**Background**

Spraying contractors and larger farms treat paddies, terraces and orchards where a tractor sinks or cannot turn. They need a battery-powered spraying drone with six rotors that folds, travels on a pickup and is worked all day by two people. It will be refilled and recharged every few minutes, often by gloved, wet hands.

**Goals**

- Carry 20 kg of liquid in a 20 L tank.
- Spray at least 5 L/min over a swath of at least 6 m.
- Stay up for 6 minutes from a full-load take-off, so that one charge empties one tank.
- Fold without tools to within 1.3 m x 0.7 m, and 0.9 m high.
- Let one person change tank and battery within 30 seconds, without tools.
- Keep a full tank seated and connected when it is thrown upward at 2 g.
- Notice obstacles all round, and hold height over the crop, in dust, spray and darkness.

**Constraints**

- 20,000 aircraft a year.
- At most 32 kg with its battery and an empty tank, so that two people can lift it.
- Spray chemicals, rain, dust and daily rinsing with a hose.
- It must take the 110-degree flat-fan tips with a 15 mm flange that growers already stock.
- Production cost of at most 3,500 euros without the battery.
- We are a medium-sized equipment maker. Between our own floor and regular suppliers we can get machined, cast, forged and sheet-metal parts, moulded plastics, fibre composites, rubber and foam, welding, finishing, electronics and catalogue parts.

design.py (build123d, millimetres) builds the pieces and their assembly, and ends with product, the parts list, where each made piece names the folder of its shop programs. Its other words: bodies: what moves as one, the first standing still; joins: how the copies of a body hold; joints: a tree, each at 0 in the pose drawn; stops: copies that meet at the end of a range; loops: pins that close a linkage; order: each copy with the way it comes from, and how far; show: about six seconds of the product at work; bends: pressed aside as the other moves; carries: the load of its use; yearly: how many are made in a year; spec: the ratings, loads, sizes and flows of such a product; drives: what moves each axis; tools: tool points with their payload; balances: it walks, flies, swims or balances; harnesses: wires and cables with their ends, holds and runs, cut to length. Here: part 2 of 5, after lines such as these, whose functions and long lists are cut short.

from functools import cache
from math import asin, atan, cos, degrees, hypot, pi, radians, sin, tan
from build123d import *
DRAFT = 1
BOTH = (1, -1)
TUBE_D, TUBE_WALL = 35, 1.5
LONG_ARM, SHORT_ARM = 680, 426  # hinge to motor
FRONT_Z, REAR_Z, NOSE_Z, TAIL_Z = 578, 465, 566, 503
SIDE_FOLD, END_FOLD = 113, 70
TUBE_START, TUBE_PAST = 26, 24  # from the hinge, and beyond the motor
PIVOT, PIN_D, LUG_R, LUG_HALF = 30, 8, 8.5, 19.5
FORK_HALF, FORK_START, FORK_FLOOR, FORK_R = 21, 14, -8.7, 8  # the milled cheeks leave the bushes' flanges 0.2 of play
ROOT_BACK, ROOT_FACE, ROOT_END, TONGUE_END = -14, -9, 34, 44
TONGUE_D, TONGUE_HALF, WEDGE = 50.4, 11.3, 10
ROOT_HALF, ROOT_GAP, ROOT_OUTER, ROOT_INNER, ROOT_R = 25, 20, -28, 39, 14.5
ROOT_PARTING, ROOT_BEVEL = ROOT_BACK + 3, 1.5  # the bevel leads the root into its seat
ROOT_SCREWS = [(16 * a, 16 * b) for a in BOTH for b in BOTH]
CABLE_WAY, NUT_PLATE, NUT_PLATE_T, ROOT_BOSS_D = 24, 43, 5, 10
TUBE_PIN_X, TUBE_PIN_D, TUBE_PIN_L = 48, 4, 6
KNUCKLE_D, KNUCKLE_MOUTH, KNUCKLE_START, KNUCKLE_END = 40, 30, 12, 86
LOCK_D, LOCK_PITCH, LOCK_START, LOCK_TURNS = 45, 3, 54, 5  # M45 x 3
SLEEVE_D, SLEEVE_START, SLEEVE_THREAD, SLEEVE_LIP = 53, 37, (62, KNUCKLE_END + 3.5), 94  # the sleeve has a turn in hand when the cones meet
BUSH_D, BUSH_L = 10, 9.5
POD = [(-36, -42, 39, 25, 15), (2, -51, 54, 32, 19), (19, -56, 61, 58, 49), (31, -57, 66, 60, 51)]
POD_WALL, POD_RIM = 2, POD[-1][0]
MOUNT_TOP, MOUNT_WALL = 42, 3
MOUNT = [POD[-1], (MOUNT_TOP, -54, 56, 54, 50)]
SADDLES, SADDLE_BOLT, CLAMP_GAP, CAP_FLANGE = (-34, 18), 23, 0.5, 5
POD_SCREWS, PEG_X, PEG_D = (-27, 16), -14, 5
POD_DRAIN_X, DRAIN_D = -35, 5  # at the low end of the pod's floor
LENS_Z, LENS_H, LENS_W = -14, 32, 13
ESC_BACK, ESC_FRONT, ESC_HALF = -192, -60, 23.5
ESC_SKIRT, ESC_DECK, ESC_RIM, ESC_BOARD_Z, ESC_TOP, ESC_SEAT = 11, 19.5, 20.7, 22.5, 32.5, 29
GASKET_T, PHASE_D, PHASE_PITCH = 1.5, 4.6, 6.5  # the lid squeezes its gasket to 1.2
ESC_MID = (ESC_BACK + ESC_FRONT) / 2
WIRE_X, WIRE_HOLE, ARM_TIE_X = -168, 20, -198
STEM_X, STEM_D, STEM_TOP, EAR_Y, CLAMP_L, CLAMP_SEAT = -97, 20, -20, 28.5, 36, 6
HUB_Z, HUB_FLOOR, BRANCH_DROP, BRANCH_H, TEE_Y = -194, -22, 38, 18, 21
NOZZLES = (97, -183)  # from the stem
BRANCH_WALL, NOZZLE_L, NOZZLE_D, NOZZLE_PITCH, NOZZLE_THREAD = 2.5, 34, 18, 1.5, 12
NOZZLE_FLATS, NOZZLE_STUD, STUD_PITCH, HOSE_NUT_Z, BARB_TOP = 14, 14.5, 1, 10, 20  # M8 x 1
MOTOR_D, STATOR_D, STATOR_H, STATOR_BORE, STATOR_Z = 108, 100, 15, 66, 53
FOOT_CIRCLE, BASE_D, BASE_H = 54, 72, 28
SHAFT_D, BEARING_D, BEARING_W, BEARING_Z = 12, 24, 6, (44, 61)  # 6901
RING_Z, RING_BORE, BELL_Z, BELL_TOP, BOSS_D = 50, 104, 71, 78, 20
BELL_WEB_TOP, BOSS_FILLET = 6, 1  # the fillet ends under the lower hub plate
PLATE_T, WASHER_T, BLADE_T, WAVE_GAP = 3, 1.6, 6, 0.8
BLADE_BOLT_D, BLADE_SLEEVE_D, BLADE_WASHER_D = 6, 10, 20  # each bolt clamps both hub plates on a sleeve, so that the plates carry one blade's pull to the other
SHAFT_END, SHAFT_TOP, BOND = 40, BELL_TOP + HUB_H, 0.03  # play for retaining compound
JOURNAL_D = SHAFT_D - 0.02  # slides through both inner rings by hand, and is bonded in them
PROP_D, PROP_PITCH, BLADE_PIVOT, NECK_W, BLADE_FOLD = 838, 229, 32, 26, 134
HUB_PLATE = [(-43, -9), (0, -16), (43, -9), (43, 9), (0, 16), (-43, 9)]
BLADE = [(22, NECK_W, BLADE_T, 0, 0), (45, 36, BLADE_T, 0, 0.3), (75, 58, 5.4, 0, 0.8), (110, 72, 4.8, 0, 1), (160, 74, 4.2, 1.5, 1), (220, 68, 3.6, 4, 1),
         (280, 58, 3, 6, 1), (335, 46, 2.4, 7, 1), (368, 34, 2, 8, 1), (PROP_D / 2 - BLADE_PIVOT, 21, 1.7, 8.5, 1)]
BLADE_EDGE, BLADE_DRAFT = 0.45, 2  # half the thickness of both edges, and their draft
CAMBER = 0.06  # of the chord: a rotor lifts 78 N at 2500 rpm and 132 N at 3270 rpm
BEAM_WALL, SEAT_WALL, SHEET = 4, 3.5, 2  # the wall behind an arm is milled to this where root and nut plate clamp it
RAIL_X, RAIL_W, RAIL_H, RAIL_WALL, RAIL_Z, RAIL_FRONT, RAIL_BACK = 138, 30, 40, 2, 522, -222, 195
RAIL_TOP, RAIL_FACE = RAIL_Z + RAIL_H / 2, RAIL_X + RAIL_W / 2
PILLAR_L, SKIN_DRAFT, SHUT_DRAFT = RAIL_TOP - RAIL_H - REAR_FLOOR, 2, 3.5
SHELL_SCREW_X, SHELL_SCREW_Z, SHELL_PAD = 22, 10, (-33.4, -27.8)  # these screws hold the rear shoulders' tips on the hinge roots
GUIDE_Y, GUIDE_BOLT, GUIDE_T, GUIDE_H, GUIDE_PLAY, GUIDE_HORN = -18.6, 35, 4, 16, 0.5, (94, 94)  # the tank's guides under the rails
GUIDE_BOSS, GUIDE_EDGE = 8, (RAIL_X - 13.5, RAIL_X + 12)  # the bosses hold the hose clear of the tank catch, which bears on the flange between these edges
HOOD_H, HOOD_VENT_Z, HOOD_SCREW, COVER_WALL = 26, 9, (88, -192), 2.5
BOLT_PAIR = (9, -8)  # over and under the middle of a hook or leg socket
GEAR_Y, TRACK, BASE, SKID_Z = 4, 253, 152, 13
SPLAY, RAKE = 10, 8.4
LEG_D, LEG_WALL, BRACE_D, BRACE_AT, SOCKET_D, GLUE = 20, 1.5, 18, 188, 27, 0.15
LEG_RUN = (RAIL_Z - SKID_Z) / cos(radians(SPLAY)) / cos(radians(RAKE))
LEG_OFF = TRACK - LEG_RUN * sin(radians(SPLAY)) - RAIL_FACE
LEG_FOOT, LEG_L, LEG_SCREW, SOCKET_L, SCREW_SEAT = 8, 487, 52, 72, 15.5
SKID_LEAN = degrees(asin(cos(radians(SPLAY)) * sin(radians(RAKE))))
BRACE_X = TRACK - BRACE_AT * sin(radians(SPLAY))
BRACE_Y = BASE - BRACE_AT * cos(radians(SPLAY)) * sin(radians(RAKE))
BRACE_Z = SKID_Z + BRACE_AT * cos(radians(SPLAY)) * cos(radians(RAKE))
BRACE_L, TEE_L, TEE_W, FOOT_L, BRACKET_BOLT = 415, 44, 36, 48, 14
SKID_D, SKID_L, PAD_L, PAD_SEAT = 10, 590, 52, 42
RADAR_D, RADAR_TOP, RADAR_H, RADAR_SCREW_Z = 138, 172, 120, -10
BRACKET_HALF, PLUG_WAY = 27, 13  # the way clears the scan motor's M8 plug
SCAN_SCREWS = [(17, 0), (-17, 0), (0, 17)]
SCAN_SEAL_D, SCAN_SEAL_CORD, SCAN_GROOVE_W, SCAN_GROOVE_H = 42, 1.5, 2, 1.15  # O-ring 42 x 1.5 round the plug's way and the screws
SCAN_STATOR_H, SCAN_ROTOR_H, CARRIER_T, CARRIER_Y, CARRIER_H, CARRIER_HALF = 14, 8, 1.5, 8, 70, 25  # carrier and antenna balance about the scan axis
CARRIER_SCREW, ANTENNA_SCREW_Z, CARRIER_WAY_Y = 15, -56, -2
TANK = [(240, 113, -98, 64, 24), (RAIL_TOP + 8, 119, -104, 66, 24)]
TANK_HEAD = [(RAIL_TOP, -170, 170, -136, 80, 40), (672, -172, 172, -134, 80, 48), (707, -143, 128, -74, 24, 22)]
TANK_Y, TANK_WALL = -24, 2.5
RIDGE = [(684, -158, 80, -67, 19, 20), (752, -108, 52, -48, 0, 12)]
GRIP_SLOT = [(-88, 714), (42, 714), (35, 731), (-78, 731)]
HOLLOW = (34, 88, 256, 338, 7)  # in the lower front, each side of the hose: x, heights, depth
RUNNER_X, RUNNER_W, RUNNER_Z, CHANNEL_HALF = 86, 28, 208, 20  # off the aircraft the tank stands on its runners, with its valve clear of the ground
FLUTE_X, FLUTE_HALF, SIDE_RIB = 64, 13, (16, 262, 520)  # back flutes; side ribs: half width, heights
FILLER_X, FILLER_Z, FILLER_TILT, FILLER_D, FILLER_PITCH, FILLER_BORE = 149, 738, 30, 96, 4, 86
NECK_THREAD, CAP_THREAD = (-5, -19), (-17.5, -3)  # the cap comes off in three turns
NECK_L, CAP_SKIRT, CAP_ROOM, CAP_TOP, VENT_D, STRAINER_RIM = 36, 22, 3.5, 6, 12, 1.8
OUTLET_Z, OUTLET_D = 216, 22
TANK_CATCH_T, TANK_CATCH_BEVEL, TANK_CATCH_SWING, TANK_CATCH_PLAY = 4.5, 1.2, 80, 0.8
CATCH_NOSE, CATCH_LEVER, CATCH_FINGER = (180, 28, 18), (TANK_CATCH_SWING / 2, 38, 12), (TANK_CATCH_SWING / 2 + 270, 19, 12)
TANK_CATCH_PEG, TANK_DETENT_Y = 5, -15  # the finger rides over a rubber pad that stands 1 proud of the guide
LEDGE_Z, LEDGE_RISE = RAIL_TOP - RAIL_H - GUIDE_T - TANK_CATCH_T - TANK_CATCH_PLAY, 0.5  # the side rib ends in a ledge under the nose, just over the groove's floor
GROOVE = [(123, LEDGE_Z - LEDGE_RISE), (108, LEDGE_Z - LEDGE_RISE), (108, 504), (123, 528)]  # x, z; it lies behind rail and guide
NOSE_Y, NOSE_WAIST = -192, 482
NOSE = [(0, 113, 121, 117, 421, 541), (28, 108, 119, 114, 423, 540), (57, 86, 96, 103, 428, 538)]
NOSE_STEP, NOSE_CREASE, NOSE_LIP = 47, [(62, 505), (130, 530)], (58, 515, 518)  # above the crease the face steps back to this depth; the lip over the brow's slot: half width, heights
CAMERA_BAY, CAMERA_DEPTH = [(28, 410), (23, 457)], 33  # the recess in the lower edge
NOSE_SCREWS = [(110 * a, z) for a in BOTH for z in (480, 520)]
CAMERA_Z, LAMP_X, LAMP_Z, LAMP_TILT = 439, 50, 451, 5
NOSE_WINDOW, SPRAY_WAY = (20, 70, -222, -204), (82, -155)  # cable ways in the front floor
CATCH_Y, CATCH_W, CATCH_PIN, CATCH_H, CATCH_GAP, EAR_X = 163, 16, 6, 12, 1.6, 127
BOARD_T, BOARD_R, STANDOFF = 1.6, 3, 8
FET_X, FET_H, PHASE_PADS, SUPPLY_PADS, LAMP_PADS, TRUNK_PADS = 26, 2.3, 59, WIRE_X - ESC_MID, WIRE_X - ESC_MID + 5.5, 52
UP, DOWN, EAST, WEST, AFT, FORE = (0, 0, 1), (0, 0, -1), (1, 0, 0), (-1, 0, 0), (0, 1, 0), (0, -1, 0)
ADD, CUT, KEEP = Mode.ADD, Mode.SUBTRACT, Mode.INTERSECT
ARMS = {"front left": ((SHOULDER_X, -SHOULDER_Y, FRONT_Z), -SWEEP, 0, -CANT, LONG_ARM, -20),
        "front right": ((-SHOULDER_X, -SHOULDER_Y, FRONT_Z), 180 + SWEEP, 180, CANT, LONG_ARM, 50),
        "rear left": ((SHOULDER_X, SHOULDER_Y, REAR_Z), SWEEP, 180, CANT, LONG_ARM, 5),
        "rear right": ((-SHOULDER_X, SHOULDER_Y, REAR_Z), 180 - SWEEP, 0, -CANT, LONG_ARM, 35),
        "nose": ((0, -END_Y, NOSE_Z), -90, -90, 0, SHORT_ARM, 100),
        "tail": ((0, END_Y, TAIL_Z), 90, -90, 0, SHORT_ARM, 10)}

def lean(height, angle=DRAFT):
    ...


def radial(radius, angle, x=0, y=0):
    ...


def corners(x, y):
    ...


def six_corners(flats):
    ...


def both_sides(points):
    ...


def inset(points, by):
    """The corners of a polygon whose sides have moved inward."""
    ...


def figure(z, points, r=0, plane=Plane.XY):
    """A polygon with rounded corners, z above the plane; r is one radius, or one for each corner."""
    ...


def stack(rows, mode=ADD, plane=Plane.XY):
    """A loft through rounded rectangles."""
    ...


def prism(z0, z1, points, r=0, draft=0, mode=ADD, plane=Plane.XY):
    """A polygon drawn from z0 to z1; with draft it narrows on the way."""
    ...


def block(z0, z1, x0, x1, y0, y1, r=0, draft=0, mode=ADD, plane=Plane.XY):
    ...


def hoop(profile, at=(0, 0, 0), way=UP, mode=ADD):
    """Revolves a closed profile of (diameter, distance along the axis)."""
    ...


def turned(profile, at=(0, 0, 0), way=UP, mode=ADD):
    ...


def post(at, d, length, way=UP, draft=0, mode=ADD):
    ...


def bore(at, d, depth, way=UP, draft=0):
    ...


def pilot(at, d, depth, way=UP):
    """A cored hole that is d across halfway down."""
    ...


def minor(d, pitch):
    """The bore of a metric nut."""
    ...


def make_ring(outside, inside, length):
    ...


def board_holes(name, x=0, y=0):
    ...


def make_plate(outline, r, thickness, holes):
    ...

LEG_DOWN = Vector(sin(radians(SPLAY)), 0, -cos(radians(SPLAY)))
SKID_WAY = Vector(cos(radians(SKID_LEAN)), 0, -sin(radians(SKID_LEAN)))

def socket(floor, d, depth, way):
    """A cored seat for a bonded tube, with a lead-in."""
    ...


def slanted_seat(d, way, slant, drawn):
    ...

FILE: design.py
def make_leg_socket(drilled=True):
    top, floor = Vector(LEG_OFF, 0, 0), LEG_RUN - LEG_FOOT - LEG_L
    with BuildPart() as piece:
        turned([(2, 21.5), (SOCKET_D, 24.5), (SOCKET_D, SOCKET_L)], top, LEG_DOWN)
        block(0, 4, -SOCKET_D / 2, SOCKET_D / 2, -34, 17, 3, DRAFT, plane=Plane.YZ)
        block(0, 15.5, -SOCKET_D / 2, SOCKET_D / 2, -34, -21.5, 3, DRAFT, plane=Plane.YZ)
        for y in (-11, 11):
            stack([(3, y - 1.7, y + 1.7, -25, 15), (18, y - 1.4, y + 1.4, -26, -23)], plane=Plane.YZ)  # gussets
        post(top + LEG_DOWN * LEG_SCREW, 16, SCREW_SEAT, EAST, SPLAY + 2)
        socket(top + LEG_DOWN * floor, LEG_D, SOCKET_L - floor, LEG_DOWN)
        block(0, 5, -9, 9, -27, -23.6, draft=SPLAY + 2, mode=CUT, plane=Plane.YZ)
        for y in (-9.3, 9.3):
            block(0, 6, y - 2.4, y + 2.4, -32, -24, draft=SPLAY + 2, mode=CUT, plane=Plane.YZ)  # coring
        if drilled:
            bore(top + LEG_DOWN * LEG_SCREW, 4.5, SCREW_SEAT, EAST)
            for up in BOLT_PAIR:
                bore((0, 0, up), 5.5, 4, EAST)
    return piece.part


def make_brace_tee(drilled=True):
    floor = BRACE_X - BRACE_L / 2
    with BuildPart() as tee:
        post(LEG_DOWN * (-TEE_W / 2), SOCKET_D, TEE_W, LEG_DOWN)
        post((0, 0, 0), BRACE_D + 5, TEE_L, WEST)
        post((0, 0, 0), 10, SCREW_SEAT, EAST)
        slanted_seat(LEG_D, LEG_DOWN, SPLAY, Plane.XY)
        socket((-floor, 0, 0), BRACE_D, TEE_L - floor, WEST)
        if drilled:
            bore((0, 0, 0), 4.5, SCREW_SEAT, EAST)
    return tee.part


def make_foot_tee():
    with BuildPart() as tee:
        turned([(14, 0), (SOCKET_D, LEG_FOOT + 2.5), (SOCKET_D, FOOT_L)])
        post(SKID_WAY * (-TEE_W / 2), SKID_D + 7, TEE_W, SKID_WAY)
        socket((0, 0, LEG_FOOT), LEG_D, FOOT_L - LEG_FOOT, UP)
        slanted_seat(SKID_D, SKID_WAY, SKID_LEAN, Plane.ZY)
    return tee.part


def make_brace():
    with BuildPart() as brace:
        post((-BRACE_L / 2, 0, 0), BRACE_D, BRACE_L, EAST)
        bore((-BRACE_L / 2, 0, 0), BRACE_D - 2 * LEG_WALL, BRACE_L, EAST)
        with Locations((BRACKET_BOLT, 0), (-BRACKET_BOLT, 0)):
            Hole(4.5 / 2)
    return brace.part


def make_skid():
    with BuildPart() as skid:
        Cylinder(SKID_D / 2, SKID_L)
    return skid.part


def make_skid_pad():
    d = 2 * SKID_Z
    with BuildPart() as pad:
        stack([(0, -12, 12, -9, 9, 6), (5, -15, 15, -d / 2, d / 2, 9), (PAD_L - 5, -15, 15, -d / 2, d / 2, 9), (PAD_L, -12, 12, -9, 9, 6)])
        bore((0, 0, 0), SKID_D + 0.1, PAD_SEAT)
    return pad.part


# ---------------------------------------------------------------- Radar

COUPLING_Y = TANK_Y - GEAR_Y
COUPLING_SCREWS = both_sides([(19, COUPLING_Y)])
# Four fins centre the tank's outlet boss before its valve meets the coupling. Rows of z, inner and outer radius, half thickness
OUTLET_FIN = [(2, 23.9, 34.7, 2.1), (44, 24.6, 34.2, 1.65), (58, 24.9, 34, 1.5), (66, 32.4, 33.9, 1.4)]


def make_radar_bracket():
    height, long = BRACE_Z - RADAR_TOP, BRACE_Y + 14
    with BuildPart() as bracket:
        block(height, 0, -BRACKET_HALF, BRACKET_HALF, -long, long, 5, 2)
        with BuildPart(mode=CUT):
            block(height, COVER_WALL, COVER_WALL - BRACKET_HALF, BRACKET_HALF - COVER_WALL, COVER_WALL - long, long - COVER_WALL, 2.5, 2)
            for x, y in corners(BRACKET_BOLT, BRACE_Y):
                bore((x, y, 0), 11, height - 6, UP, DRAFT)
            for x, y in COUPLING_SCREWS:
                bore((x, y, 0), 7, 11, UP, DRAFT)
        for angle in range(45, 360, 90):
            stack([(z, inside, outside, -half, half) for z, inside, outside, half in OUTLET_FIN], plane=Plane((0, COUPLING_Y, 0), x_dir=(*radial(1, angle), 0), z_dir=UP))
        for end in BOTH:
            bore((-40, end * BRACE_Y, height), BRACE_D, 80, EAST)
            bore((0, end * BRACE_Y, 0), DRAIN_D, COVER_WALL)  # drains, clear of the radar
        for x, y in corners(BRACKET_BOLT, BRACE_Y) + SCAN_SCREWS:
            pilot((x, y, height), 4.6, height, DOWN)
        for x, y in COUPLING_SCREWS:
            pilot((x, y, 11), 2.3, 9, DOWN)
        bore((0, 0, 0), PLUG_WAY, COVER_WALL)
    return bracket.part


def make_radar_base(machined=True):
    skirt, groove = RADAR_D - 2 * COVER_WALL - 0.5, SCAN_SEAL_D + 2 * SCAN_GROOVE_W
    with BuildPart() as base:
        hoop([(PLUG_WAY, 0), (RADAR_D - 2, 0), (RADAR_D, -COVER_WALL), (skirt, -COVER_WALL), (skirt - 0.3, -15), (skirt - 8, -15), (skirt - 9.4, -COVER_WALL), (PLUG_WAY, -COVER_WALL)])
        hoop([(SCAN_SEAL_D - 0.2, 0), (SCAN_SEAL_D, SCAN_GROOVE_H), (groove, SCAN_GROOVE_H), (groove + 0.2, 0)], (0, 0, -COVER_WALL), mode=CUT)
        for x, y in SCAN_SCREWS:
            bore((x, y, 0), 4.5, COVER_WALL, DOWN)
        for angle in range(45, 360, 90) if machined else ():
            bore((*radial(55, angle), RADAR_SCREW_Z), 3, 15, (*radial(1, angle), 0))
    return base.part


def radome_body(wall=0):
    with BuildPart() as drum:
        turned([(RADAR_D - 6 - 2 * wall, wall - RADAR_H), (RADAR_D - 0.3 - 2 * wall, -14), (RADAR_D - 2 * wall, 0)])
        fillet(drum.edges().sort_by(Axis.Z)[0], 14 - wall)
    return drum.part


def make_radome(drilled=True):
    with BuildPart() as radome:
        add(radome_body())
        add(radome_body(COVER_WALL), mode=CUT)
        for angle in range(45, 360, 90) if drilled else ():
            bore((*radial(60, angle), RADAR_SCREW_Z + 4), 3.4, 15, (*radial(1, angle), 0))
    return radome.part


def folded(path, thickness, z0, z1, plane):
    """Sheet along a path of square corners, which lies in its middle; bent to an inside radius of one thickness."""
    with BuildSketch(plane.offset(z0)) as section:
        with BuildLine():
            FilletPolyline(*path, radius=1.5 * thickness)
        trace(line_width=thickness)
    extrude(section.sketch, z1 - z0, dir=plane.z_dir)


def make_antenna_carrier():
    middle = CARRIER_Y + CARRIER_T / 2
    with BuildPart() as carrier:
        folded([(-14, -CARRIER_T / 2), (middle, -CARRIER_T / 2), (middle, -CARRIER_H)], CARRIER_T, -CARRIER_HALF, CARRIER_HALF, Plane.YZ)
        bore((0, CARRIER_WAY_Y, 0), 10, CARRIER_T, DOWN)
        for side in BOTH:
            bore((side * CARRIER_SCREW, 0, 0), 3.4, CARRIER_T, DOWN)
            bore((side * CARRIER_SCREW, CARRIER_Y, ANTENNA_SCREW_Z), 3.4, CARRIER_T, AFT)
    return carrier.part


# ---------------------------------------------------------------- Hinge

def wedge(x):
    """The diameter of the cone between tongue and sleeve; a turn of the sleeve takes up 0.5."""
    return TONGUE_D - 2 * lean(x - ROOT_END, WEDGE), x


ROOT_TAPS = [Vector(SHELL_SCREW_X, SHELL_PAD[1], side * SHELL_SCREW_Z) for side in BOTH]


def make_hinge_root(machined=True):
    cheek = [(ROOT_BACK, ROOT_OUTER - 1), (ROOT_END, ROOT_OUTER - 1), (ROOT_END, 16), (8, ROOT_INNER - 0.5), (ROOT_PARTING, ROOT_INNER), (ROOT_BACK, ROOT_INNER - ROOT_BEVEL)]
    rows = [(ROOT_BACK, ROOT_BEVEL, ROOT_BEVEL), (ROOT_PARTING, 0, 0), (ROOT_END, 0.5, 0.8)]  # how far the back and the cheeks lie in
    with BuildPart() as root:
        stack([(x, ROOT_OUTER + back, 60, side - ROOT_HALF - 0.5, ROOT_HALF + 0.5 - side, ROOT_R - back) for x, back, side in rows], plane=Plane.YZ)
        prism(-30, 30, cheek, mode=KEEP)
        stack([(ROOT_FACE, -21, 60, -ROOT_GAP - 0.4, ROOT_GAP + 0.4, 4.5), (ROOT_END, -21.7, 60, -ROOT_GAP - 0.9, ROOT_GAP + 0.9, 5.2)], CUT, Plane.YZ)
        with BuildPart():  # the cradle, and the tongue that the sleeve wedges against the knuckle
            hoop([(KNUCKLE_D - 0.8, ROOT_FACE), (KNUCKLE_D + 0.1, KNUCKLE_START), (KNUCKLE_D + 0.7, TONGUE_END), wedge(TONGUE_END), wedge(ROOT_END), (TONGUE_D + 1, ROOT_FACE)], way=EAST)
            block(ROOT_FACE, TONGUE_END, -30, -10, -TONGUE_HALF, TONGUE_HALF, draft=DRAFT, mode=KEEP, plane=Plane.YZ)
        turned([(CABLE_WAY + 0.4, ROOT_BACK), (CABLE_WAY, ROOT_PARTING), (CABLE_WAY + 3, ROOT_FACE)], way=EAST, mode=CUT)
        for y, z in ROOT_SCREWS:  # these bosses locate the root in the beam's wall, and stand on the nut plate
            post((ROOT_BACK, y, z), ROOT_BOSS_D - 0.1, SEAT_WALL, WEST, DRAFT)
            turned([(6, ROOT_BACK - SEAT_WALL), (5.4, ROOT_PARTING), (5.6, ROOT_FACE)], (0, y, z), EAST, CUT)
        if machined:
            block(FORK_FLOOR, ROOT_END, FORK_START, 60, -FORK_HALF, FORK_HALF, FORK_R, mode=CUT, plane=Plane.YZ)
            bore((0, PIVOT, -30), PIN_D, 60)
            for side in BOTH:
                bore((0, PIVOT, side * ROOT_HALF), 14, 2, (0, 0, side))  # spot faces
            for at in ROOT_TAPS:
                bore(at, 3, 9, AFT)
    return root.part


def make_nut_plate(hole=5):
    half = NUT_PLATE / 2
    return make_plate([(-half, -half), (half, -half), (half, half), (-half, half)], 4, NUT_PLATE_T, [(CABLE_WAY + 2, [(0, 0)]), (hole, ROOT_SCREWS)])


def knuckle(fold, machined):
    """The arm's half of the hinge. Its heel lies on the root's flange at the end of the fold."""
    stock = 0 if machined else 1
    barrel = [(KNUCKLE_D, KNUCKLE_START - 2), (KNUCKLE_D + 0.5, ROOT_END), (KNUCKLE_D + 0.5, LOCK_START - 3)]
    heel = radial(8, 90 - fold, *radial(-ROOT_FACE, 180 - fold, 0, PIVOT))
    web = [(KNUCKLE_START, 8), (31, 8), (31, 20), *([(14, 36)] if fold < 90 else []), heel, radial(LUG_R - 0.5, 180 - fold, 0, PIVOT), radial(LUG_R - 0.5, 235, 0, PIVOT), (KNUCKLE_START, 14)]
    with BuildPart() as piece:
        if machined:
            turned([*barrel, (LOCK_D, LOCK_START), (LOCK_D, KNUCKLE_END - 2), (LOCK_D - 4, KNUCKLE_END)], way=EAST)
        else:
            turned([*barrel, (LOCK_D + 2, LOCK_START + 1.2), (LOCK_D + 2, KNUCKLE_END + 1), (1, KNUCKLE_END + 4)], way=EAST)
        prism(-30, 30, [(0, 21), (KNUCKLE_START, 21), (KNUCKLE_START - 1.5, 0), (KNUCKLE_START, -21), (0, -21)], mode=CUT, plane=Plane.XZ)  # draft of the end face
        with BuildPart():  # the half cone that faces the root's tongue, so that the sleeve squeezes the two together
            hoop([(KNUCKLE_D - 1, ROOT_END + 1), wedge(ROOT_END + 2), wedge(TONGUE_END), (KNUCKLE_D - 1, TONGUE_END + 3)], way=EAST)
            prism(ROOT_END, LOCK_START, [(-3, 0), (0, 30), (30, 30), (30, -30), (0, -30)], mode=KEEP, plane=Plane.YZ)
        for side in BOTH:
            prism(0, side * (LUG_HALF - 2), web, draft=3)
            post((0, PIVOT, 0), 2 * LUG_R, LUG_HALF + 0.4 + stock, (0, 0, side), 3)
        if machined:
            turned([(KNUCKLE_MOUTH, KNUCKLE_START - 3), (KNUCKLE_MOUTH, TUBE_START), (TUBE_D + 0.2, TUBE_START), (TUBE_D + 0.2, KNUCKLE_END - 0.5), (TUBE_D + 1.2, KNUCKLE_END)], way=EAST, mode=CUT)
            bore((0, PIVOT, -30), BUSH_D, 60)
            bore((TUBE_PIN_X, 0, 0), TUBE_PIN_D, KNUCKLE_D, FORE)
    return piece.part


def make_side_knuckle(machined=True):
    return knuckle(SIDE_FOLD, machined)


def make_end_knuckle(machined=True):
    return knuckle(END_FOLD, machined)

def make_lock_sleeve(machined=True):
    small = minor(LOCK_D, LOCK_PITCH)
    start, end = SLEEVE_THREAD
    nut = [(LOCK_D, start), (LOCK_D, end), (small, end), (small, SLEEVE_LIP)] if machined else [(small - 0.1, start), (small - 0.7, SLEEVE_LIP)]
    with BuildPart() as sleeve:
        turned([(SLEEVE_D + 3, SLEEVE_START), (SLEEVE_D - 1, SLEEVE_LIP - 2), (SLEEVE_D - 5, SLEEVE_LIP + 2), (TUBE_D + 6, SLEEVE_LIP + 3)])
        for angle in range(0, 360, 60):  # shallow flats for the fingers
            flat = [(SLEEVE_D / 2 + 1.2, LOCK_START), (SLEEVE_D, LOCK_START), (SLEEVE_D, SLEEVE_LIP + 3), (SLEEVE_D / 2 - 1.7, SLEEVE_LIP + 3)]
            prism(-12, 12, flat, mode=CUT, plane=Plane.XZ.rotated((0, 0, angle)))
        turned([wedge(SLEEVE_START), wedge(TONGUE_END + 3), (LOCK_D + 0.4, start), *nut, (TUBE_D + 1, SLEEVE_LIP), (TUBE_D + 0.8, SLEEVE_LIP + 3)], mode=CUT)
    return sleeve.part


TUBE_HOLES = [(WIRE_X, WIRE_HOLE, UP), (PEG_X, PEG_D + 0.2, DOWN), (0, 10, DOWN)]  # wires, the cap's peg, antenna lead
TUBE_HOLES += [(ARM_TIE_X, 4, (0, *radial(1, 270 + 23 * side))) for side in BOTH]


def tube_holes(reach):
    """With the holes for the pin that sets the motor's cant; a long tube has one for each hand."""
    angles = sorted({180 + roll - cant for _, _, roll, cant, own, _ in ARMS.values() if own == reach})
    return TUBE_HOLES + [(TUBE_PIN_X - reach, TUBE_PIN_D, (0, *radial(1, angle))) for angle in angles]


def arm_tube(reach):
    with BuildPart() as tube:
        with BuildSketch(Plane.YZ.offset(TUBE_START - reach)):
            Circle(TUBE_D / 2)
            Circle(TUBE_D / 2 - TUBE_WALL, mode=CUT)
        extrude(amount=reach - TUBE_START + TUBE_PAST)
        for x, d, way in tube_holes(reach):
            bore((x, 0, 0), d, TUBE_D, way)
    return tube.part


def make_long_tube():
    return arm_tube(LONG_ARM)


def make_short_tube():
    return arm_tube(SHORT_ARM)


# ---------------------------------------------------------------- Motor pod and speed controller

SADDLE_BOLTS = [(x, side * SADDLE_BOLT) for x in SADDLES for side in BOTH]
MOTOR_SCREWS = [radial(FOOT_CIRCLE / 2, angle) for angle in range(0, 360, 90)]
POD_FLOOR = POD[0][0] + POD_WALL
PROW = degrees(atan((POD[1][2] - POD[0][2]) / (POD[1][0] - POD[0][0])))
LENS_SEAT = Plane((POD[0][2] + lean(LENS_Z - POD[0][0], PROW), 0, LENS_Z), x_dir=AFT, z_dir=(cos(radians(PROW)), 0, -sin(radians(PROW))))


def pod_body(wall=0, mode=ADD):
    lifts = (wall, 0.6 * wall, 0.6 * wall, 0)
    stack([(z + lift, x0 + wall, x1 - 1.1 * wall + lean(lift, PROW), wall - half, half - wall, r - wall) for (z, x0, x1, half, r), lift in zip(POD, lifts)], mode)


def pod_notch(mode=ADD):
    post((-70, 0, 0), TUBE_D + 0.6, 32, EAST, mode=mode)
    prism(-70, -38, both_sides([(TUBE_D / 2 + 0.3, 0), (TUBE_D / 2 + 0.3 + lean(POD_RIM, SHUT_DRAFT), POD_RIM)]), mode=mode, plane=Plane.YZ)


def pod_window(mode=ADD):
    block(34, 100, -LENS_W / 2, LENS_W / 2, LENS_Z - LENS_H / 2, LENS_Z + LENS_H / 2 - 1, 2, mode=mode, plane=Plane.YZ)


def make_pod():
    with BuildPart() as pod:
        pod_body()
        pod_body(POD_WALL, CUT)
        pod_notch(CUT)
        pod_window(CUT)
        for x in POD_SCREWS:
            bore((x, 0, POD_FLOOR), 3.4, POD_WALL, DOWN)
        bore((0, 0, POD_FLOOR), 6.5, POD_WALL, DOWN)  # SMA bulkhead hole
        bore((POD_DRAIN_X, 0, POD_FLOOR), DRAIN_D, POD_WALL, DOWN)
    return pod.part


def make_lens():
    """Bonded over the window in the pod's prow."""
    with BuildPart() as lens:
        block(0, 3, -LENS_W / 2 - 2, LENS_W / 2 + 2, -LENS_H / 2 - 3, LENS_H / 2 + 8, 4, 20)
        block(0, 1.2, 1 - LENS_W / 2, LENS_W / 2 - 1, -LENS_H / 2, LENS_H / 2, 2, 20, CUT)
    return lens.part


def mount_body(wall=0, mode=ADD):
    stack([(z - drop, x0 + wall, x1 - by, wall - half, half - wall, r - wall) for (z, x0, x1, half, r), drop, by in zip(MOUNT, (0, wall), (1.3 * wall, 0.5 * wall))], mode)


def make_motor_mount(machined=True):
    under = MOUNT_TOP - MOUNT_WALL
    with BuildPart() as mount:
        mount_body()
        mount_body(MOUNT_WALL, CUT)
        for x in SADDLES:
            block(under, CLAMP_GAP, x - 2.3, x + 2.3, -SADDLE_BOLT, SADDLE_BOLT, draft=DRAFT)
        for x, y in SADDLE_BOLTS:
            post((x, y, under), 9.4, under - CLAMP_GAP, DOWN, DRAFT)
        for y in (-15, 15):
            block(under, 22, *SADDLES, y - 1.5, y + 1.5, draft=1.5)
        bore((-40, 0, 0), TUBE_D, 65, EAST)
        bore((0, 0, MOUNT_TOP), 22, MOUNT_WALL, DOWN, 3)
        block(MOUNT_TOP, under, -51, -38.5, -12, 12, 3, 3, CUT)  # phase wires
        for x, y in MOTOR_SCREWS:
            bore((x, y, MOUNT_TOP), 4.8, MOUNT_WALL, DOWN, 3)
        for x, y in SADDLE_BOLTS if machined else ():
            bore((x, y, CLAMP_GAP), 4, 12)
    return mount.part


def make_mount_cap(machined=True):
    x0, x1 = SADDLES[0] - 5, SADDLES[1] + 5
    with BuildPart() as cap:
        post((x0 - 1, 0, 0), TUBE_D + 5, x1 - x0 + 2, EAST)
        block(-CLAMP_GAP, -25, x0, x1, -30, 30, draft=2, mode=KEEP)
        for x in SADDLES:
            block(-CLAMP_GAP, -CAP_FLANGE, x - 4.5, x + 4.5, -SADDLE_BOLT - 4.5, SADDLE_BOLT + 4.5, 4, 2)
        for x in POD_SCREWS:
            post((x, 0, -15), 8, -15 - POD_FLOOR, DOWN, 1.5)
        bore((x0 - 1, 0, 0), TUBE_D, x1 - x0 + 2, EAST)
        post((PEG_X, 0, -TUBE_D / 2 - 0.5), PEG_D, 3.5, draft=3)
        bore((0, 0, -14), 12, 8, DOWN, 3)
        for x, y in SADDLE_BOLTS:
            turned([(4.4, 0), (4.7, CAP_FLANGE), (7.6, CAP_FLANGE), (8.6, 15)], (x, y, 0), DOWN, CUT)
        for x in POD_SCREWS if machined else ():
            bore((x, 0, POD_FLOOR), 3, 8)
    return cap.part


ESC_SCREWS = board_holes("Controller board", ESC_MID)


def make_controller_tray():
    with BuildPart() as tray:
        block(ESC_SKIRT, ESC_DECK, ESC_BACK - 0.5, ESC_FRONT + 0.5, -ESC_HALF - 0.3, ESC_HALF + 0.3, 6, 2)
        with BuildPart(mode=CUT):
            block(ESC_SKIRT, TUBE_D / 2 + 0.1, ESC_BACK + 1.5, ESC_FRONT - 1.5, 1.7 - ESC_HALF, ESC_HALF - 1.7, 4, 2)
            for x in (STEM_X - 12, STEM_X, STEM_X + 12):
                block(ESC_DECK, ESC_SKIRT, x - 1, x + 1, -30, 30, draft=DRAFT, mode=CUT)  # saddle ribs
        for x, y in ESC_SCREWS:
            turned([(6.2, ESC_SKIRT), (6.6, ESC_DECK - 1), (6.3, ESC_BOARD_Z)], (x, y, 0))
            pilot((x, y, ESC_BOARD_Z), 2.3, 10.2, DOWN)
        for side in BOTH:
            block(ESC_SKIRT, ESC_SKIRT + 3, STEM_X - CLAMP_L / 2, STEM_X + CLAMP_L / 2, *sorted((side * (ESC_HALF - 1), side * (EAR_Y + 5))), 3, 2)
            block(ESC_SKIRT, ESC_DECK - 0.5, STEM_X - 1.5, STEM_X + 1.5, *sorted((side * (ESC_HALF - 1), side * EAR_Y)), draft=DRAFT)
            post((STEM_X, side * EAR_Y, ESC_SKIRT), 9.4, 16, draft=DRAFT)
            pilot((STEM_X, side * EAR_Y, ESC_SKIRT), 3.3, 14)
        bore((ESC_BACK - 2, 0, 0), TUBE_D, 140, EAST)
        post((WIRE_X, 0, ESC_DECK), WIRE_HOLE - 0.2, 7.5, DOWN, DRAFT)  # this collar clocks the tray and guards the wires
        bore((WIRE_X, 0, ESC_DECK), WIRE_HOLE - 3, 7.5, DOWN, DRAFT)
    return tray.part


def lid_notch(mode=ADD):
    """The way out for the phase wires."""
    block(ESC_DECK, ESC_TOP - 2, ESC_FRONT - 4, ESC_FRONT + 2, -12, 12, draft=3, mode=mode)


def make_controller_lid():
    with BuildPart() as lid:
        block(ESC_RIM, ESC_TOP, ESC_BACK, ESC_FRONT, -ESC_HALF, ESC_HALF, 6, 3)
        for y in range(-10, 11, 5):
            block(ESC_TOP, ESC_TOP + 3, ESC_BACK + 5, ESC_FRONT - 5, y - 1.1, y + 1.1, draft=5)  # cooling fins
        for y in (-20, -15, 15, 20):
            block(ESC_TOP, ESC_TOP + 3, ESC_BACK + 16, ESC_FRONT - 16, y - 1.1, y + 1.1, draft=5)
        with BuildPart(mode=CUT):
            block(ESC_DECK, ESC_TOP - 2, ESC_BACK + 2, ESC_FRONT - 2, 2 - ESC_HALF, ESC_HALF - 2, 3.5, 3)
            block(ESC_TOP, ESC_BOARD_Z + BOARD_T + FET_H + 1.6, ESC_MID + FET_X - 17.5, ESC_MID + FET_X + 17.5, -17.5, 17.5, 2, 3, CUT)  # squeezes the thermal pad onto the transistors
            for x, y in ESC_SCREWS:
                turned([(6.4, ESC_BOARD_Z + BOARD_T), (10, ESC_SEAT - 1.5), (10.5, ESC_TOP)], (x, y, 0), mode=CUT)
                block(ESC_TOP, ESC_SEAT - 1.4, x - 5, x + 5, *sorted((y, 1.5 * y)), draft=3, mode=CUT)
        for x, y in ESC_SCREWS:
            turned([(3.2, ESC_BOARD_Z), (3.6, ESC_SEAT), (6.4, ESC_SEAT), (7, ESC_TOP)], (x, y, 0), mode=CUT)
        lid_notch(CUT)
    return lid.part


def phase_ways(mode=ADD):
    for k in (1, 0, -1):
        post((ESC_FRONT - 2.5, k * PHASE_PITCH, ESC_BOARD_Z + BOARD_T + PHASE_D / 2), PHASE_D, 40, EAST, mode=mode)


def make_controller_gasket():
    """Lies under the lid's rim; its tongue fills the lid's notch round the phase wires"""
    with BuildPart() as gasket:
        block(ESC_DECK, ESC_DECK + GASKET_T, ESC_BACK, ESC_FRONT, -ESC_HALF, ESC_HALF, 6)
        block(ESC_DECK, ESC_DECK + GASKET_T, ESC_BACK + 2.5, ESC_FRONT - 2.5, 2.5 - ESC_HALF, ESC_HALF - 2.5, 3.5, mode=CUT)
        stack([(ESC_DECK, ESC_FRONT - 2.5, ESC_FRONT, -12.2, 12.2), (ESC_TOP - 1.7, ESC_FRONT - 2.3, ESC_FRONT - 0.5, -11.6, 11.6)])
        phase_ways(CUT)
    return gasket.part


def clamp_seat(length, mode=ADD):
    post((-length / 2, 0, 0), TUBE_D, length, EAST, mode=mode)
    prism(-length / 2, length / 2, both_sides([(TUBE_D / 2, 0), (TUBE_D / 2 + lean(ESC_SKIRT - CLAMP_GAP, SHUT_DRAFT), ESC_SKIRT - CLAMP_GAP)]), mode=mode, plane=Plane.YZ)


def tray_clamp(stem):
    half, top = CLAMP_L / 2, ESC_SKIRT - CLAMP_GAP
    with BuildPart() as clamp:
        post((-half - 1, 0, 0), TUBE_D + 6, CLAMP_L + 2, EAST)
        block(top, 0, -half - 1, half + 1, -TUBE_D / 2 - 3.5, TUBE_D / 2 + 3.5, draft=2)
        block(top, -25, -half, half, -40, 40, draft=DRAFT, mode=KEEP)
        block(top, CLAMP_SEAT, -half, half, -EAR_Y - 5, EAR_Y + 5, 3, DRAFT)
        if stem:
            turned([(SOCKET_D + 0.5, 10), (SOCKET_D, 32), (SOCKET_D - 1, 33), (SOCKET_D - 1.6, 62)], way=DOWN)
            socket((0, 0, STEM_TOP), STEM_D, 62 + STEM_TOP, DOWN)
        clamp_seat(CLAMP_L + 2, CUT)
        for side in BOTH:
            bore((0, side * EAR_Y, CLAMP_SEAT), 4.6, 5)
    return clamp.part


def make_stem_clamp():
    return tray_clamp(True)


def make_plain_clamp():
    return tray_clamp(False)


# ---------------------------------------------------------------- Motor and propeller

SEAT_Z, SEAT_TOP = STATOR_Z - MOUNT_TOP, STATOR_Z - MOUNT_TOP + STATOR_H - 1
LIP_Z, GROOVE_Z = BEARING_Z[0] - MOUNT_TOP, BEARING_Z[1] + BEARING_W - MOUNT_TOP
BELL_NOSE = BEARING_Z[1] + BEARING_W - BELL_Z


def make_motor_base(machined=True):
    seat = [(STATOR_BORE, SEAT_Z), (STATOR_BORE, SEAT_TOP - 0.5), (STATOR_BORE - 1, SEAT_TOP)] if machined else [(BASE_D - 3, SEAT_Z + 0.5), (STATOR_BORE + 1.4, SEAT_Z + 0.5), (STATOR_BORE + 0.8, SEAT_TOP)]
    with BuildPart() as base:
        hoop([(21, 0), (BASE_D, 0), (BASE_D - 0.3, 2.5), (BASE_D - 2.4, 3.5), (BASE_D - 2.9, SEAT_Z), *seat, (STATOR_BORE - 4, SEAT_TOP), (STATOR_BORE - 5.4, 3.5), (STATOR_BORE - 7.4, 2.5),
              (33, 2.5), (31, 3.5), (29.6, BASE_H), (23.2, BASE_H), (22, LIP_Z + 0.5), (21.2, LIP_Z + 0.5)])
        for x, y in MOTOR_SCREWS:
            post((x, y, 1), 9.4, 9, draft=1.5)
        if machined:
            turned([(BEARING_D, LIP_Z), (BEARING_D, GROOVE_Z), (25.2, GROOVE_Z), (25.2, GROOVE_Z + 1.3), (BEARING_D, GROOVE_Z + 1.3), (BEARING_D, BASE_H - 0.4), (BEARING_D + 0.8, BASE_H)], mode=CUT)  # groove for DIN 472 24 x 1.2
            for x, y in MOTOR_SCREWS:
                bore((x, y, 0), 4, 10)
    return base.part


def make_motor_bell(machined=True):
    top, boss = BELL_TOP - BELL_Z, SHAFT_TOP - BELL_Z
    rim = [(RING_BORE - 0.1, -2), (RING_BORE - 0.1, 0), (MOTOR_D, 0), (MOTOR_D, 2.5)] if machined else [(RING_BORE + 0.6, -2), (RING_BORE + 0.8, -0.4), (MOTOR_D + 1, -0.4), (MOTOR_D + 0.75, 2.3)]
    nose = BELL_NOSE if machined else BELL_NOSE - 0.5
    with BuildPart() as bell:
        turned([(15, nose), (15.3, 0), (BOSS_D, 0), (50, 3.5), (RING_BORE - 5, 1), (RING_BORE - 4.6, -2), *rim, (MOTOR_D - 3, 3.3), (50, BELL_WEB_TOP),
                (BOSS_D + 0.3, BELL_WEB_TOP), (BOSS_D - 0.3, boss)])  # the web thickens toward the boss, where the blades rock it once a turn
        fillet(bell.edges().filter_by_position(Axis.Z, BELL_WEB_TOP - 0.1, BELL_WEB_TOP + 0.1).filter_by(GeomType.CIRCLE).sort_by(SortBy.RADIUS)[0], BOSS_FILLET)
        for side in BOTH:
            turned([(11.6, -2), (12.4, 4), (12, top)], (side * BLADE_PIVOT, 0, 0))
        for angle in (45, 90, 135, 225, 270, 315):
            bore((*radial(35, angle), top), 19, top, DOWN, 3)  # cooling windows
        if machined:
            turned([(SHAFT_D + 0.6, nose), (SHAFT_D + BOND, nose + 0.3), (SHAFT_D + BOND, boss)], mode=CUT)
            for side in BOTH:
                bore((side * BLADE_PIVOT, 0, -2), BLADE_BOLT_D, top + 2)
        else:
            bore((0, 0, nose), SHAFT_D - 0.8, boss - nose, UP, DRAFT)
    return bell.part


def make_motor_shaft():
    groove, head = BEARING_Z[0] - SHAFT_END, SHAFT_TOP - SHAFT_END
    with BuildPart() as shaft:
        turned([(SHAFT_D - 1, 0), (JOURNAL_D, 0.5), (JOURNAL_D, groove - 1.1), (11.5, groove - 1.1), (11.5, groove), (JOURNAL_D, groove),  # groove for DIN 471 12 x 1
                (JOURNAL_D, head), (15, head), (15, head + 1.5), (14, head + 2)])  # the bell lifts against this head
    return shaft.part


HUB_HOLES = [(BOSS_D + 0.6, [(0, 0)]), (BLADE_BOLT_D + 0.1, both_sides([(BLADE_PIVOT, 0)]))]


def make_hub_plate():
    return make_plate(HUB_PLATE, 8, PLATE_T, HUB_HOLES)


def blade_angle(x, share):
    return share * atan(PROP_PITCH / (2 * pi * (x + BLADE_PIVOT)))


def blade_plane(x, rise, share, hand):
    """A blade section's plane: its x runs along the chord, toward +y."""
    angle = hand * blade_angle(x, share)
    return Plane((x, 0, rise), x_dir=(0, cos(angle), sin(angle)), z_dir=EAST)


def arch(u, chord, share):
    """The height of the camber line; u runs along the chord from -0.5 to 0.5."""
    return CAMBER * share * chord * (1 - 4 * u ** 2)


def airfoil(x, chord, thickness, rise, share, hand):
    """Toward the root the edges thicken, until the section is the root's own."""
    land = BLADE_EDGE + (thickness / 2 - BLADE_EDGE) * (1 - share) ** 2
    crest = chord - 2 * lean(land, BLADE_DRAFT + degrees(blade_angle(x, share)))
    shape = [(0.5, 0), (0.42, 0.62), (0.2, 1), (-0.15, 0.68), (-0.5, 0)]
    with BuildSketch(blade_plane(x, rise, share, hand)) as section:
        with BuildLine():
            back, face = ([(hand * u * crest, arch(u, chord, share) + side * (land + v * (thickness / 2 - land))) for u, v in shape] for side in BOTH)
            Spline(*back)
            Polyline(back[-1], (-hand * chord / 2, 0), face[-1])
            Spline(*face[::-1])
            Polyline(face[0], (hand * chord / 2, 0), back[0])
        make_face()
    return section.sketch


def make_ccw_blade():
    neck, face = BLADE[0][0], NECK_W / 2 - lean(BLADE_T / 2, BLADE_DRAFT)
    with BuildPart() as blade:
        loft([airfoil(*station, 1) for station in BLADE])
        for side in BOTH:
            stack([(z, -half, neck, -half, half, [half - 1, 0, 0, half - 1]) for z, half in ((0, NECK_W / 2), (side * BLADE_T / 2, face))])
        Hole((BLADE_SLEEVE_D + 0.2) / 2)
    return blade.part


def make_cw_blade():
    with BuildPart() as blade:
        add(make_ccw_blade())
        mirror(about=Plane.XZ, mode=Mode.REPLACE)
    return blade.part


# ---------------------------------------------------------------- Spray branch

STEM_L = STEM_TOP - HUB_Z - HUB_FLOOR


def branch_line(drop):
    """The branch's back seen from the side, lowered by drop."""
    outer, inner = NOZZLES
    return [(x, z - drop) for x, z in [(inner - 60, -BRANCH_DROP), (inner + 13, -BRANCH_DROP), (-15, 0), (15, 0), (outer - 13, -BRANCH_DROP), (outer + 60, -BRANCH_DROP)]]


def branch_body(wall=0):
    low = -BRANCH_DROP - BRANCH_H
    block(low, 0, NOZZLES[1], NOZZLES[0], wall - 8, 8 - wall, draft=DRAFT)
    for x in NOZZLES:
        post((x, 0, low), 23 - 2 * wall, BRANCH_H + 1, draft=DRAFT)
    prism(-20, 20, branch_line(wall) + branch_line(BRANCH_H)[::-1], mode=KEEP, plane=Plane.XZ)


def nozzle_keys():
    """Flats that keep the nozzle bodies from turning"""
    for x in NOZZLES:
        for side in BOTH:
            block(-BRANCH_DROP, -BRANCH_DROP - BRANCH_H, x - 8, x + 8, *sorted((side * (NOZZLE_FLATS / 2 + 0.15), side * 11)), draft=DRAFT, mode=CUT)


def make_stem():
    return make_ring(STEM_D, STEM_D - 2, STEM_L)


def make_branch():
    with BuildPart() as branch:
        branch_body()
        turned([(21, HUB_FLOOR - 3), (24.6, HUB_FLOOR - 1), (25, -BRANCH_H), (SOCKET_D, -BRANCH_H), (SOCKET_D - 1, 12)])
        block(-BRANCH_H, 4 - BRANCH_H, -6, 6, -TEE_Y - 6, TEE_Y + 6, 3.5, DRAFT)  # lugs for the hose tee
        with BuildPart(mode=CUT):
            branch_body(BRANCH_WALL)
            nozzle_keys()
            bore((0, 0, 0), 26, BRANCH_H + 8, DOWN, DRAFT)
        socket((0, 0, HUB_FLOOR), STEM_D, 12 - HUB_FLOOR, UP)
        for x in NOZZLES:
            bore((x, 0, -BRANCH_DROP), 8.3, BRANCH_WALL, DOWN)
        for side in BOTH:
            bore((0, side * TEE_Y, -BRANCH_H), 5, 4)
    return branch.part


def make_nozzle_body(machined=True):
    """Its threads and the cap's are cut after moulding"""
    less, more = (0, 0) if machined else (0.3, 0.6)
    collar = NOZZLE_THREAD - NOZZLE_L
    with BuildPart() as body:
        turned([(NOZZLE_D + more, -NOZZLE_L), (NOZZLE_D + less, collar), (13, collar), (13, 0), (8 + more, 0), (8 + less, NOZZLE_STUD), (5.2, NOZZLE_STUD), (5, BARB_TOP - 1), (4.2, BARB_TOP)])
        loft([figure(z, six_corners(NOZZLE_FLATS - 2 * lean(z, 0.6))) for z in (collar, 0)])
        turned([(11, -NOZZLE_L), (10, -3), (3.2, -2), (2.6, BARB_TOP)], mode=CUT)
    return body.part


def make_nozzle_cap(machined=True):
    """Screws onto the body and clamps the tip's 15 mm flange against its seal."""
    with BuildPart() as cap:
        turned([(17, -13), (27, -8), (31, -2), (31, 2), (28, 8), (23, 11)])
        with BuildPart(mode=KEEP):
            turned([(16, -13), (21.4, -6), (22.6, 0), (22, 11)])
            for angle in range(0, 180, 45):
                stack([(-13, -17, 17, -1.4, 1.4), (0, -17, 17, -1.8, 1.8), (11, -17, 17, -1.4, 1.4)], plane=Plane.XY.rotated((0, 0, angle)))
        turned([(12, -13), (10.4, -3.6), (15.9, -3.6), (16.2, 11)], mode=CUT)
        if machined:
            turned([(15.9, -1.7), (NOZZLE_D - NOZZLE_PITCH, -1.5), (NOZZLE_D - NOZZLE_PITCH, 0), (NOZZLE_D, 0), (NOZZLE_D, 11)], mode=CUT)
    return cap.part


# ---------------------------------------------------------------- Tank, drawn about its seat on the rails

FILLER = Plane((FILLER_X, 0, FILLER_Z - RAIL_TOP), x_dir=AFT, z_dir=(sin(radians(FILLER_TILT)), 0, cos(radians(FILLER_TILT))))


def rounded_stack(rows, blends):
    with BuildPart() as body:
        stack(rows)
        for (z, *_), r in zip(rows, blends):
            if r:
                fillet(body.edges().filter_by_position(Axis.Z, z - 0.01, z + 0.01), r)
    return body.part


def tank_rows(rows, lifts, widths, wall):
    rows = [row if len(row) > 5 else (row[0], -row[1], *row[1:]) for row in rows]
    return [(z - RAIL_TOP + lift * wall, x0 + by * wall, x1 - by * wall, y0 - TANK_Y + by * wall, y1 - TANK_Y - by * wall, r - by * wall)
            for (z, x0, x1, y0, y1, r), lift, by in zip(rows, lifts, widths)]


def tank_handle(wall):
    """A broad ridge that rises out of the shoulder, with a slot for the fingers."""
    slot = [(x, z - RAIL_TOP) for x, z in GRIP_SLOT]
    with BuildPart() as handle:
        add(rounded_stack(tank_rows(RIDGE, (0, -1), (1.12, 0.68), wall), (0, 8 - wall)))
        loft([figure(y, inset(slot, -wall - lean(abs(y), 2)), 6 + wall, Plane.XZ) for y in (-50, 0, 50)], ruled=True, mode=CUT)
        fillet(handle.edges(Select.NEW), 4 - wall)
    return handle.part


def tank_body(wall=0):
    floor, foot, front, back = TANK[0][0] - RAIL_TOP, RUNNER_Z - RAIL_TOP + wall, TANK[0][2] - TANK_Y, TANK[0][3] - TANK_Y
    half, groove, boss = RUNNER_W / 2 - wall, CHANNEL_HALF + wall, 23 - wall
    with BuildPart() as body:
        add(rounded_stack(tank_rows(TANK, (1, 0), (1, 1), wall), (7 - wall, 0)))
        for lump in [rounded_stack(tank_rows(TANK_HEAD, (1, -0.47, -1), (1, 1, 0.36), wall), (8 - wall, 30 - wall, 18 - wall)), tank_handle(wall),
                     rounded_stack([(z, -boss, boss, -boss, boss, boss - 3) for z in (OUTLET_Z - RAIL_TOP + wall, floor + 8)], (5 - wall, 0)),
                     *[rounded_stack([(z, x - half, x + half, front + 18 + wall, back - 18 - wall, 10 - wall) for z in (foot, floor + 8)], (6 - wall, 0)) for x in (RUNNER_X, -RUNNER_X)]]:
            add(lump)
            fillet(body.edges(Select.NEW), 3 + wall)
        turned([(FILLER_D - 2 * wall, -NECK_L - 54), (FILLER_D - 2 * wall, -NECK_L)], FILLER.origin, FILLER.z_dir)
        fillet(body.edges(Select.NEW), 3 + wall)
        for y0, y1, top in ((front - 40, front + 14 + wall, wall - 30), (back - 8 - wall, back + 60, 200)):  # channels for the suction hose and for stiffness
            add(rounded_stack([(z, -groove, groove, y0, y1, 12 + wall) for z in (foot, top)], (0, 10 + wall)), mode=CUT)
            fillet(body.edges(Select.NEW), 4.5 - wall)
        near, far, low, high, depth = HOLLOW
        with BuildPart(mode=CUT):
            for side in BOTH:
                x0, x1 = sorted((side * near, side * far))
                rows = [(-front - deep - wall, x0 + by, x1 - by, low - RAIL_TOP + by, high - RAIL_TOP - by, 16 - by) for deep, by in ((depth, depth - 0.42 * wall), (-6, -6 - 0.42 * wall))]
                stack(rows, plane=Plane.XZ)
        with BuildPart(mode=CUT):  # the catches' grooves run out front and back, so that the mould's halves leave them
            for side in BOTH:
                prism(-120, 120, inset([(side * x, z - RAIL_TOP) for x, z in GROOVE], -wall), [0, 3 + wall, 3 + wall, 0], plane=Plane.XZ)
        fillet(body.edges(Select.NEW), 4 - wall)
        wide, low, high = SIDE_RIB
        ribs = [(z - RAIL_TOP + lift * wall, wall - x - 2.5, x + 2.5 - wall, wall - wide, wide - wall, 9 - wall) for z, lift, (_, x, *_) in zip((low, LEDGE_Z), BOTH, TANK)]
        add(rounded_stack(ribs, (7 - wall, 4 - wall)))
        flutes = ((low, high, back - 2), (RAIL_TOP + 24, TANK_HEAD[1][0] - 18, TANK_HEAD[0][4] - TANK_Y - 3))
        add([rounded_stack([(z - RAIL_TOP, x - FLUTE_HALF - wall, x + FLUTE_HALF + wall, face - wall, face + 30, 11 + wall) for z in (z0 - wall, z1 + wall)], (8 + wall, 8 + wall))
             for x in (FLUTE_X, -FLUTE_X) for z0, z1, face in flutes], mode=CUT)
    return body.part


def make_tank(drilled=True):
    with BuildPart() as tank:
        add(tank_body())
        add(tank_body(TANK_WALL), mode=CUT)
        if drilled:
            bore((0, 0, OUTLET_Z - RAIL_TOP), OUTLET_D, 6)
    return tank.part


def guide_funnel(wall=0):
    """Rows round the tank's section at the guides."""
    (z0, *low), (z1, *high) = TANK
    half, y0, y1, r = (a + (b - a) * (RAIL_TOP - RAIL_H - GUIDE_H / 2 - z0) / (z1 - z0) for a, b in zip(low, high))
    levels = [(z, GUIDE_PLAY + flare + wall) for z, flare in ((0, 4), (-GUIDE_H / 2, 0), (-GUIDE_H, -0.15))]
    return [(z, -half - by, half + by, (y0 - y1) / 2 - by, (y1 - y0) / 2 + by, r + by) for z, by in levels]


def guide_gap(mode=ADD):
    """Passes the tank's side rib."""
    block(0, -GUIDE_H, GUIDE_HORN[0] - 2, GUIDE_EDGE[0], -28.5, 28.5, draft=SHUT_DRAFT, mode=mode)


def crotch(first, second, clear=0):
    """Where the sides of two arms of the tank catch meet, or the middle of a peg that touches both."""
    by_first, by_second = ((wide / 2 + clear) / sin(radians(second[0] - first[0])) for angle, long, wide in (first, second))
    return radial(by_second, first[0], *radial(by_first, second[0]))


GUIDE_HOLES = [(CATCH_PIN + 0.5, 0, GUIDE_T), (8.6, TANK_DETENT_Y, GUIDE_T), *[(5.7, side * GUIDE_BOLT, GUIDE_T + GUIDE_BOSS) for side in BOTH]]  # d, y, depth


def make_tank_guide():
    """A funnel round two corners of the tank, and the seat of its catch"""
    x, y = GUIDE_HORN
    with BuildPart() as guide:
        prism(0, -GUIDE_T, [(a, b) for b, a in both_sides([(y, x - 2), (y, RAIL_X - 8), (GUIDE_BOLT + 9, GUIDE_EDGE[1])])], draft=DRAFT)
        stack(guide_funnel(3.5))
        stack(guide_funnel(), CUT)
        block(0, -GUIDE_H, x, RAIL_FACE, -2 * y, 2 * y, draft=DRAFT, mode=KEEP)
        guide_gap(CUT)
        for side in BOTH:
            post((RAIL_X, side * GUIDE_BOLT, -GUIDE_T), 11, GUIDE_BOSS, DOWN, DRAFT)
        peg_x, peg_y = crotch(CATCH_LEVER, (CATCH_NOSE[0] - TANK_CATCH_SWING, *CATCH_NOSE[1:]), TANK_CATCH_PEG / 2)
        post((RAIL_X + peg_x, peg_y, -GUIDE_T), TANK_CATCH_PEG, TANK_CATCH_T, DOWN, DRAFT)  # stops the lever when shut, the nose when open
        for d, y, depth in GUIDE_HOLES:
            bore((RAIL_X, y, 0), d, depth, DOWN, DRAFT)
    return guide.part


def make_tank_catch():
    """A turn-button whose nose lies over the ledge of the tank's groove; its bevels lead it onto ledge and detent"""
    seat, land = CATCH_H - GUIDE_T - CATCH_GAP, TANK_CATCH_T - 2 * TANK_CATCH_BEVEL
    levels = [(0, TANK_CATCH_BEVEL), (-TANK_CATCH_BEVEL, 0), (-TANK_CATCH_BEVEL - land, lean(land)), (-TANK_CATCH_T, TANK_CATCH_BEVEL)]
    arms, outline = [CATCH_LEVER, CATCH_NOSE, CATCH_FINGER], []
    for arm, following in zip(arms, arms[1:] + arms[:1]):
        angle, long, wide = arm
        outline += [*[radial(side * wide / 2, angle - 90, *radial(long, angle)) for side in BOTH], crotch(arm, following)]
    with BuildPart() as catch:
        loft([figure(z, inset(outline, by), [5 - by, 5 - by, 3 + by] * len(arms)) for z, by in levels], ruled=True)
        post((0, 0, -TANK_CATCH_BEVEL), 13, seat - TANK_CATCH_BEVEL, DOWN, DRAFT)
        pilot((0, 0, -seat), CATCH_PIN + 0.3, seat)
    return catch.part

def make_filler_neck(machined=True):
    """Butt-welded to the tank; its thread and the cap's are cut on a lathe"""
    lip, (start, end) = FILLER_BORE + 3.8, NECK_THREAD
    spigot = [(FILLER_D + 0.75, end - 3), (FILLER_D, end - 3), (FILLER_D, start)] if machined else [(FILLER_D + 0.4, start)]
    ledge = [(FILLER_BORE - 0.1, -STRAINER_RIM), (FILLER_BORE - 5, -STRAINER_RIM), (FILLER_BORE - 4.9, -STRAINER_RIM - 2), (FILLER_BORE, -STRAINER_RIM - 2.5)]
    with BuildPart() as neck:
        hoop([(FILLER_BORE + 0.4, end - 2), (FILLER_BORE + 3.6, end - 6), (FILLER_BORE + 3.9, -NECK_L), (FILLER_D + 1.1, -NECK_L), *spigot, (lip + 0.2, start), (lip, 0), (FILLER_BORE, 0), *ledge])
    return neck.part


def make_filler_cap(machined=True):
    small = minor(FILLER_D, FILLER_PITCH)
    start, end = CAP_THREAD
    nut = [(FILLER_D, start), (FILLER_D, end), (small, end), (small, CAP_ROOM)] if machined else [(small - 0.1, start), (small - 0.6, CAP_ROOM)]
    with BuildPart() as cap:
        turned([(FILLER_D + 4.7, -CAP_SKIRT), (FILLER_D + 5.2, -8), (FILLER_D + 4.7, CAP_TOP - 2), (FILLER_D + 2, CAP_TOP)])
        for angle in range(0, 360, 45):
            post((*radial(FILLER_D / 2 + 7, angle), -8), 16, CAP_TOP + 8, draft=3)
            bore((*radial(FILLER_D / 2 + 7, angle), CAP_TOP), 10.4, CAP_TOP + 6, DOWN, 2)
        turned([(FILLER_D + 1.2, -CAP_SKIRT), (FILLER_D + 0.6, start), *nut, (VENT_D + 0.1, CAP_ROOM), (VENT_D, CAP_TOP)], mode=CUT)  # the plain mouth starts the cap square
    return cap.part


def make_strainer():
    with BuildPart() as basket:
        turned([(66, -42), (FILLER_BORE - 6, -STRAINER_RIM), (FILLER_BORE - 0.8, -STRAINER_RIM), (FILLER_BORE - 1, 0)])
        turned([(62.8, -40.4), (FILLER_BORE - 8.4, 0)], mode=CUT)
        with BuildSketch(Plane.XY.offset(-42)):
            for y in range(-24, 25, 4):
                with Locations((0, y)):
                    Rectangle(2 * (28 ** 2 - y ** 2) ** 0.5, 1.5)
        extrude(amount=2, mode=CUT)
    return basket.part


# ---------------------------------------------------------------- Nose module: x across, y up from the waist, z forward

def on_nose(points):
    return both_sides([(x, z - NOSE_WAIST) for x, z in points])


def nose_body(wall=0):
    levels, face = [], NOSE[-1][0]
    for (depth, low, waist, high, z0, z1), back in zip(NOSE, (0, 0.3 * wall, wall)):
        levels.append(figure(depth - back, inset(on_nose([(low, z0), (waist, NOSE_WAIST), (high, z1)]), wall if depth < face else 0.7 * wall), 10 - wall))
    loft(levels, ruled=True)
    brow = on_nose([*NOSE_CREASE, (NOSE_CREASE[1][0], RAIL_TOP + 20)])
    loft([figure(depth - wall, inset(brow, by - 0.6 * wall)) for depth, by in ((NOSE_STEP, 5), (face + 2, -1))], mode=CUT)
    loft([figure(depth - wall, inset(on_nose(CAMERA_BAY), -by - wall), 5 + by + wall) for depth, by in ((CAMERA_DEPTH, 0), (face + 2, 2))], mode=CUT)


HINGE_NOTCH = on_nose([(38, NOSE_Z - ROOT_INNER - 6), (56, NOSE[0][-1] + 3)])


def nose_notch(mode=ADD):
    """Lets the wires down from the front beam, and lets the cover come off under the nose arm's hinge."""
    top = NOSE[0][-1] - NOSE_WAIST
    block(0, NOSE_Y - NOSE_WINDOW[2] + 4, -NOSE_WINDOW[1] - 1, NOSE_WINDOW[1] + 1, top - 8, top + 4, draft=SHUT_DRAFT, mode=mode)
    prism(20, NOSE_STEP, inset(HINGE_NOTCH, -lean(NOSE_STEP - 20, SHUT_DRAFT)), draft=SHUT_DRAFT, mode=mode)


def make_nose_cover():
    face, (lip, low, high) = NOSE[-1][0], NOSE_LIP
    with BuildPart() as cover:
        nose_body()
        prism(NOSE_STEP, face - 1, on_nose([(lip, low), (lip + 3, high)]), draft=2)
        with BuildPart(mode=CUT):
            nose_body(COVER_WALL)
            for x, z in NOSE_SCREWS:
                bore((x, z - NOSE_WAIST, face), 7, face, DOWN, 0.55)
        for x, z in NOSE_SCREWS:
            pilot((x, z - NOSE_WAIST, 0), 2.2, 22)
        nose_notch(CUT)
        bore((0, CAMERA_Z - NOSE_WAIST, CAMERA_DEPTH), 16, COVER_WALL, DOWN)
        for side in BOTH:
            block(0, -COVER_WALL, -16, 16, -5, 5, 3, mode=CUT, plane=Plane(Pos(side * LAMP_X, LAMP_Z - NOSE_WAIST, face) * Rot(Z=side * LAMP_TILT)))
            bore((side * 14, CAMERA_Z - NOSE_WAIST, CAMERA_DEPTH), 3.4, COVER_WALL, DOWN)
    return cover.part
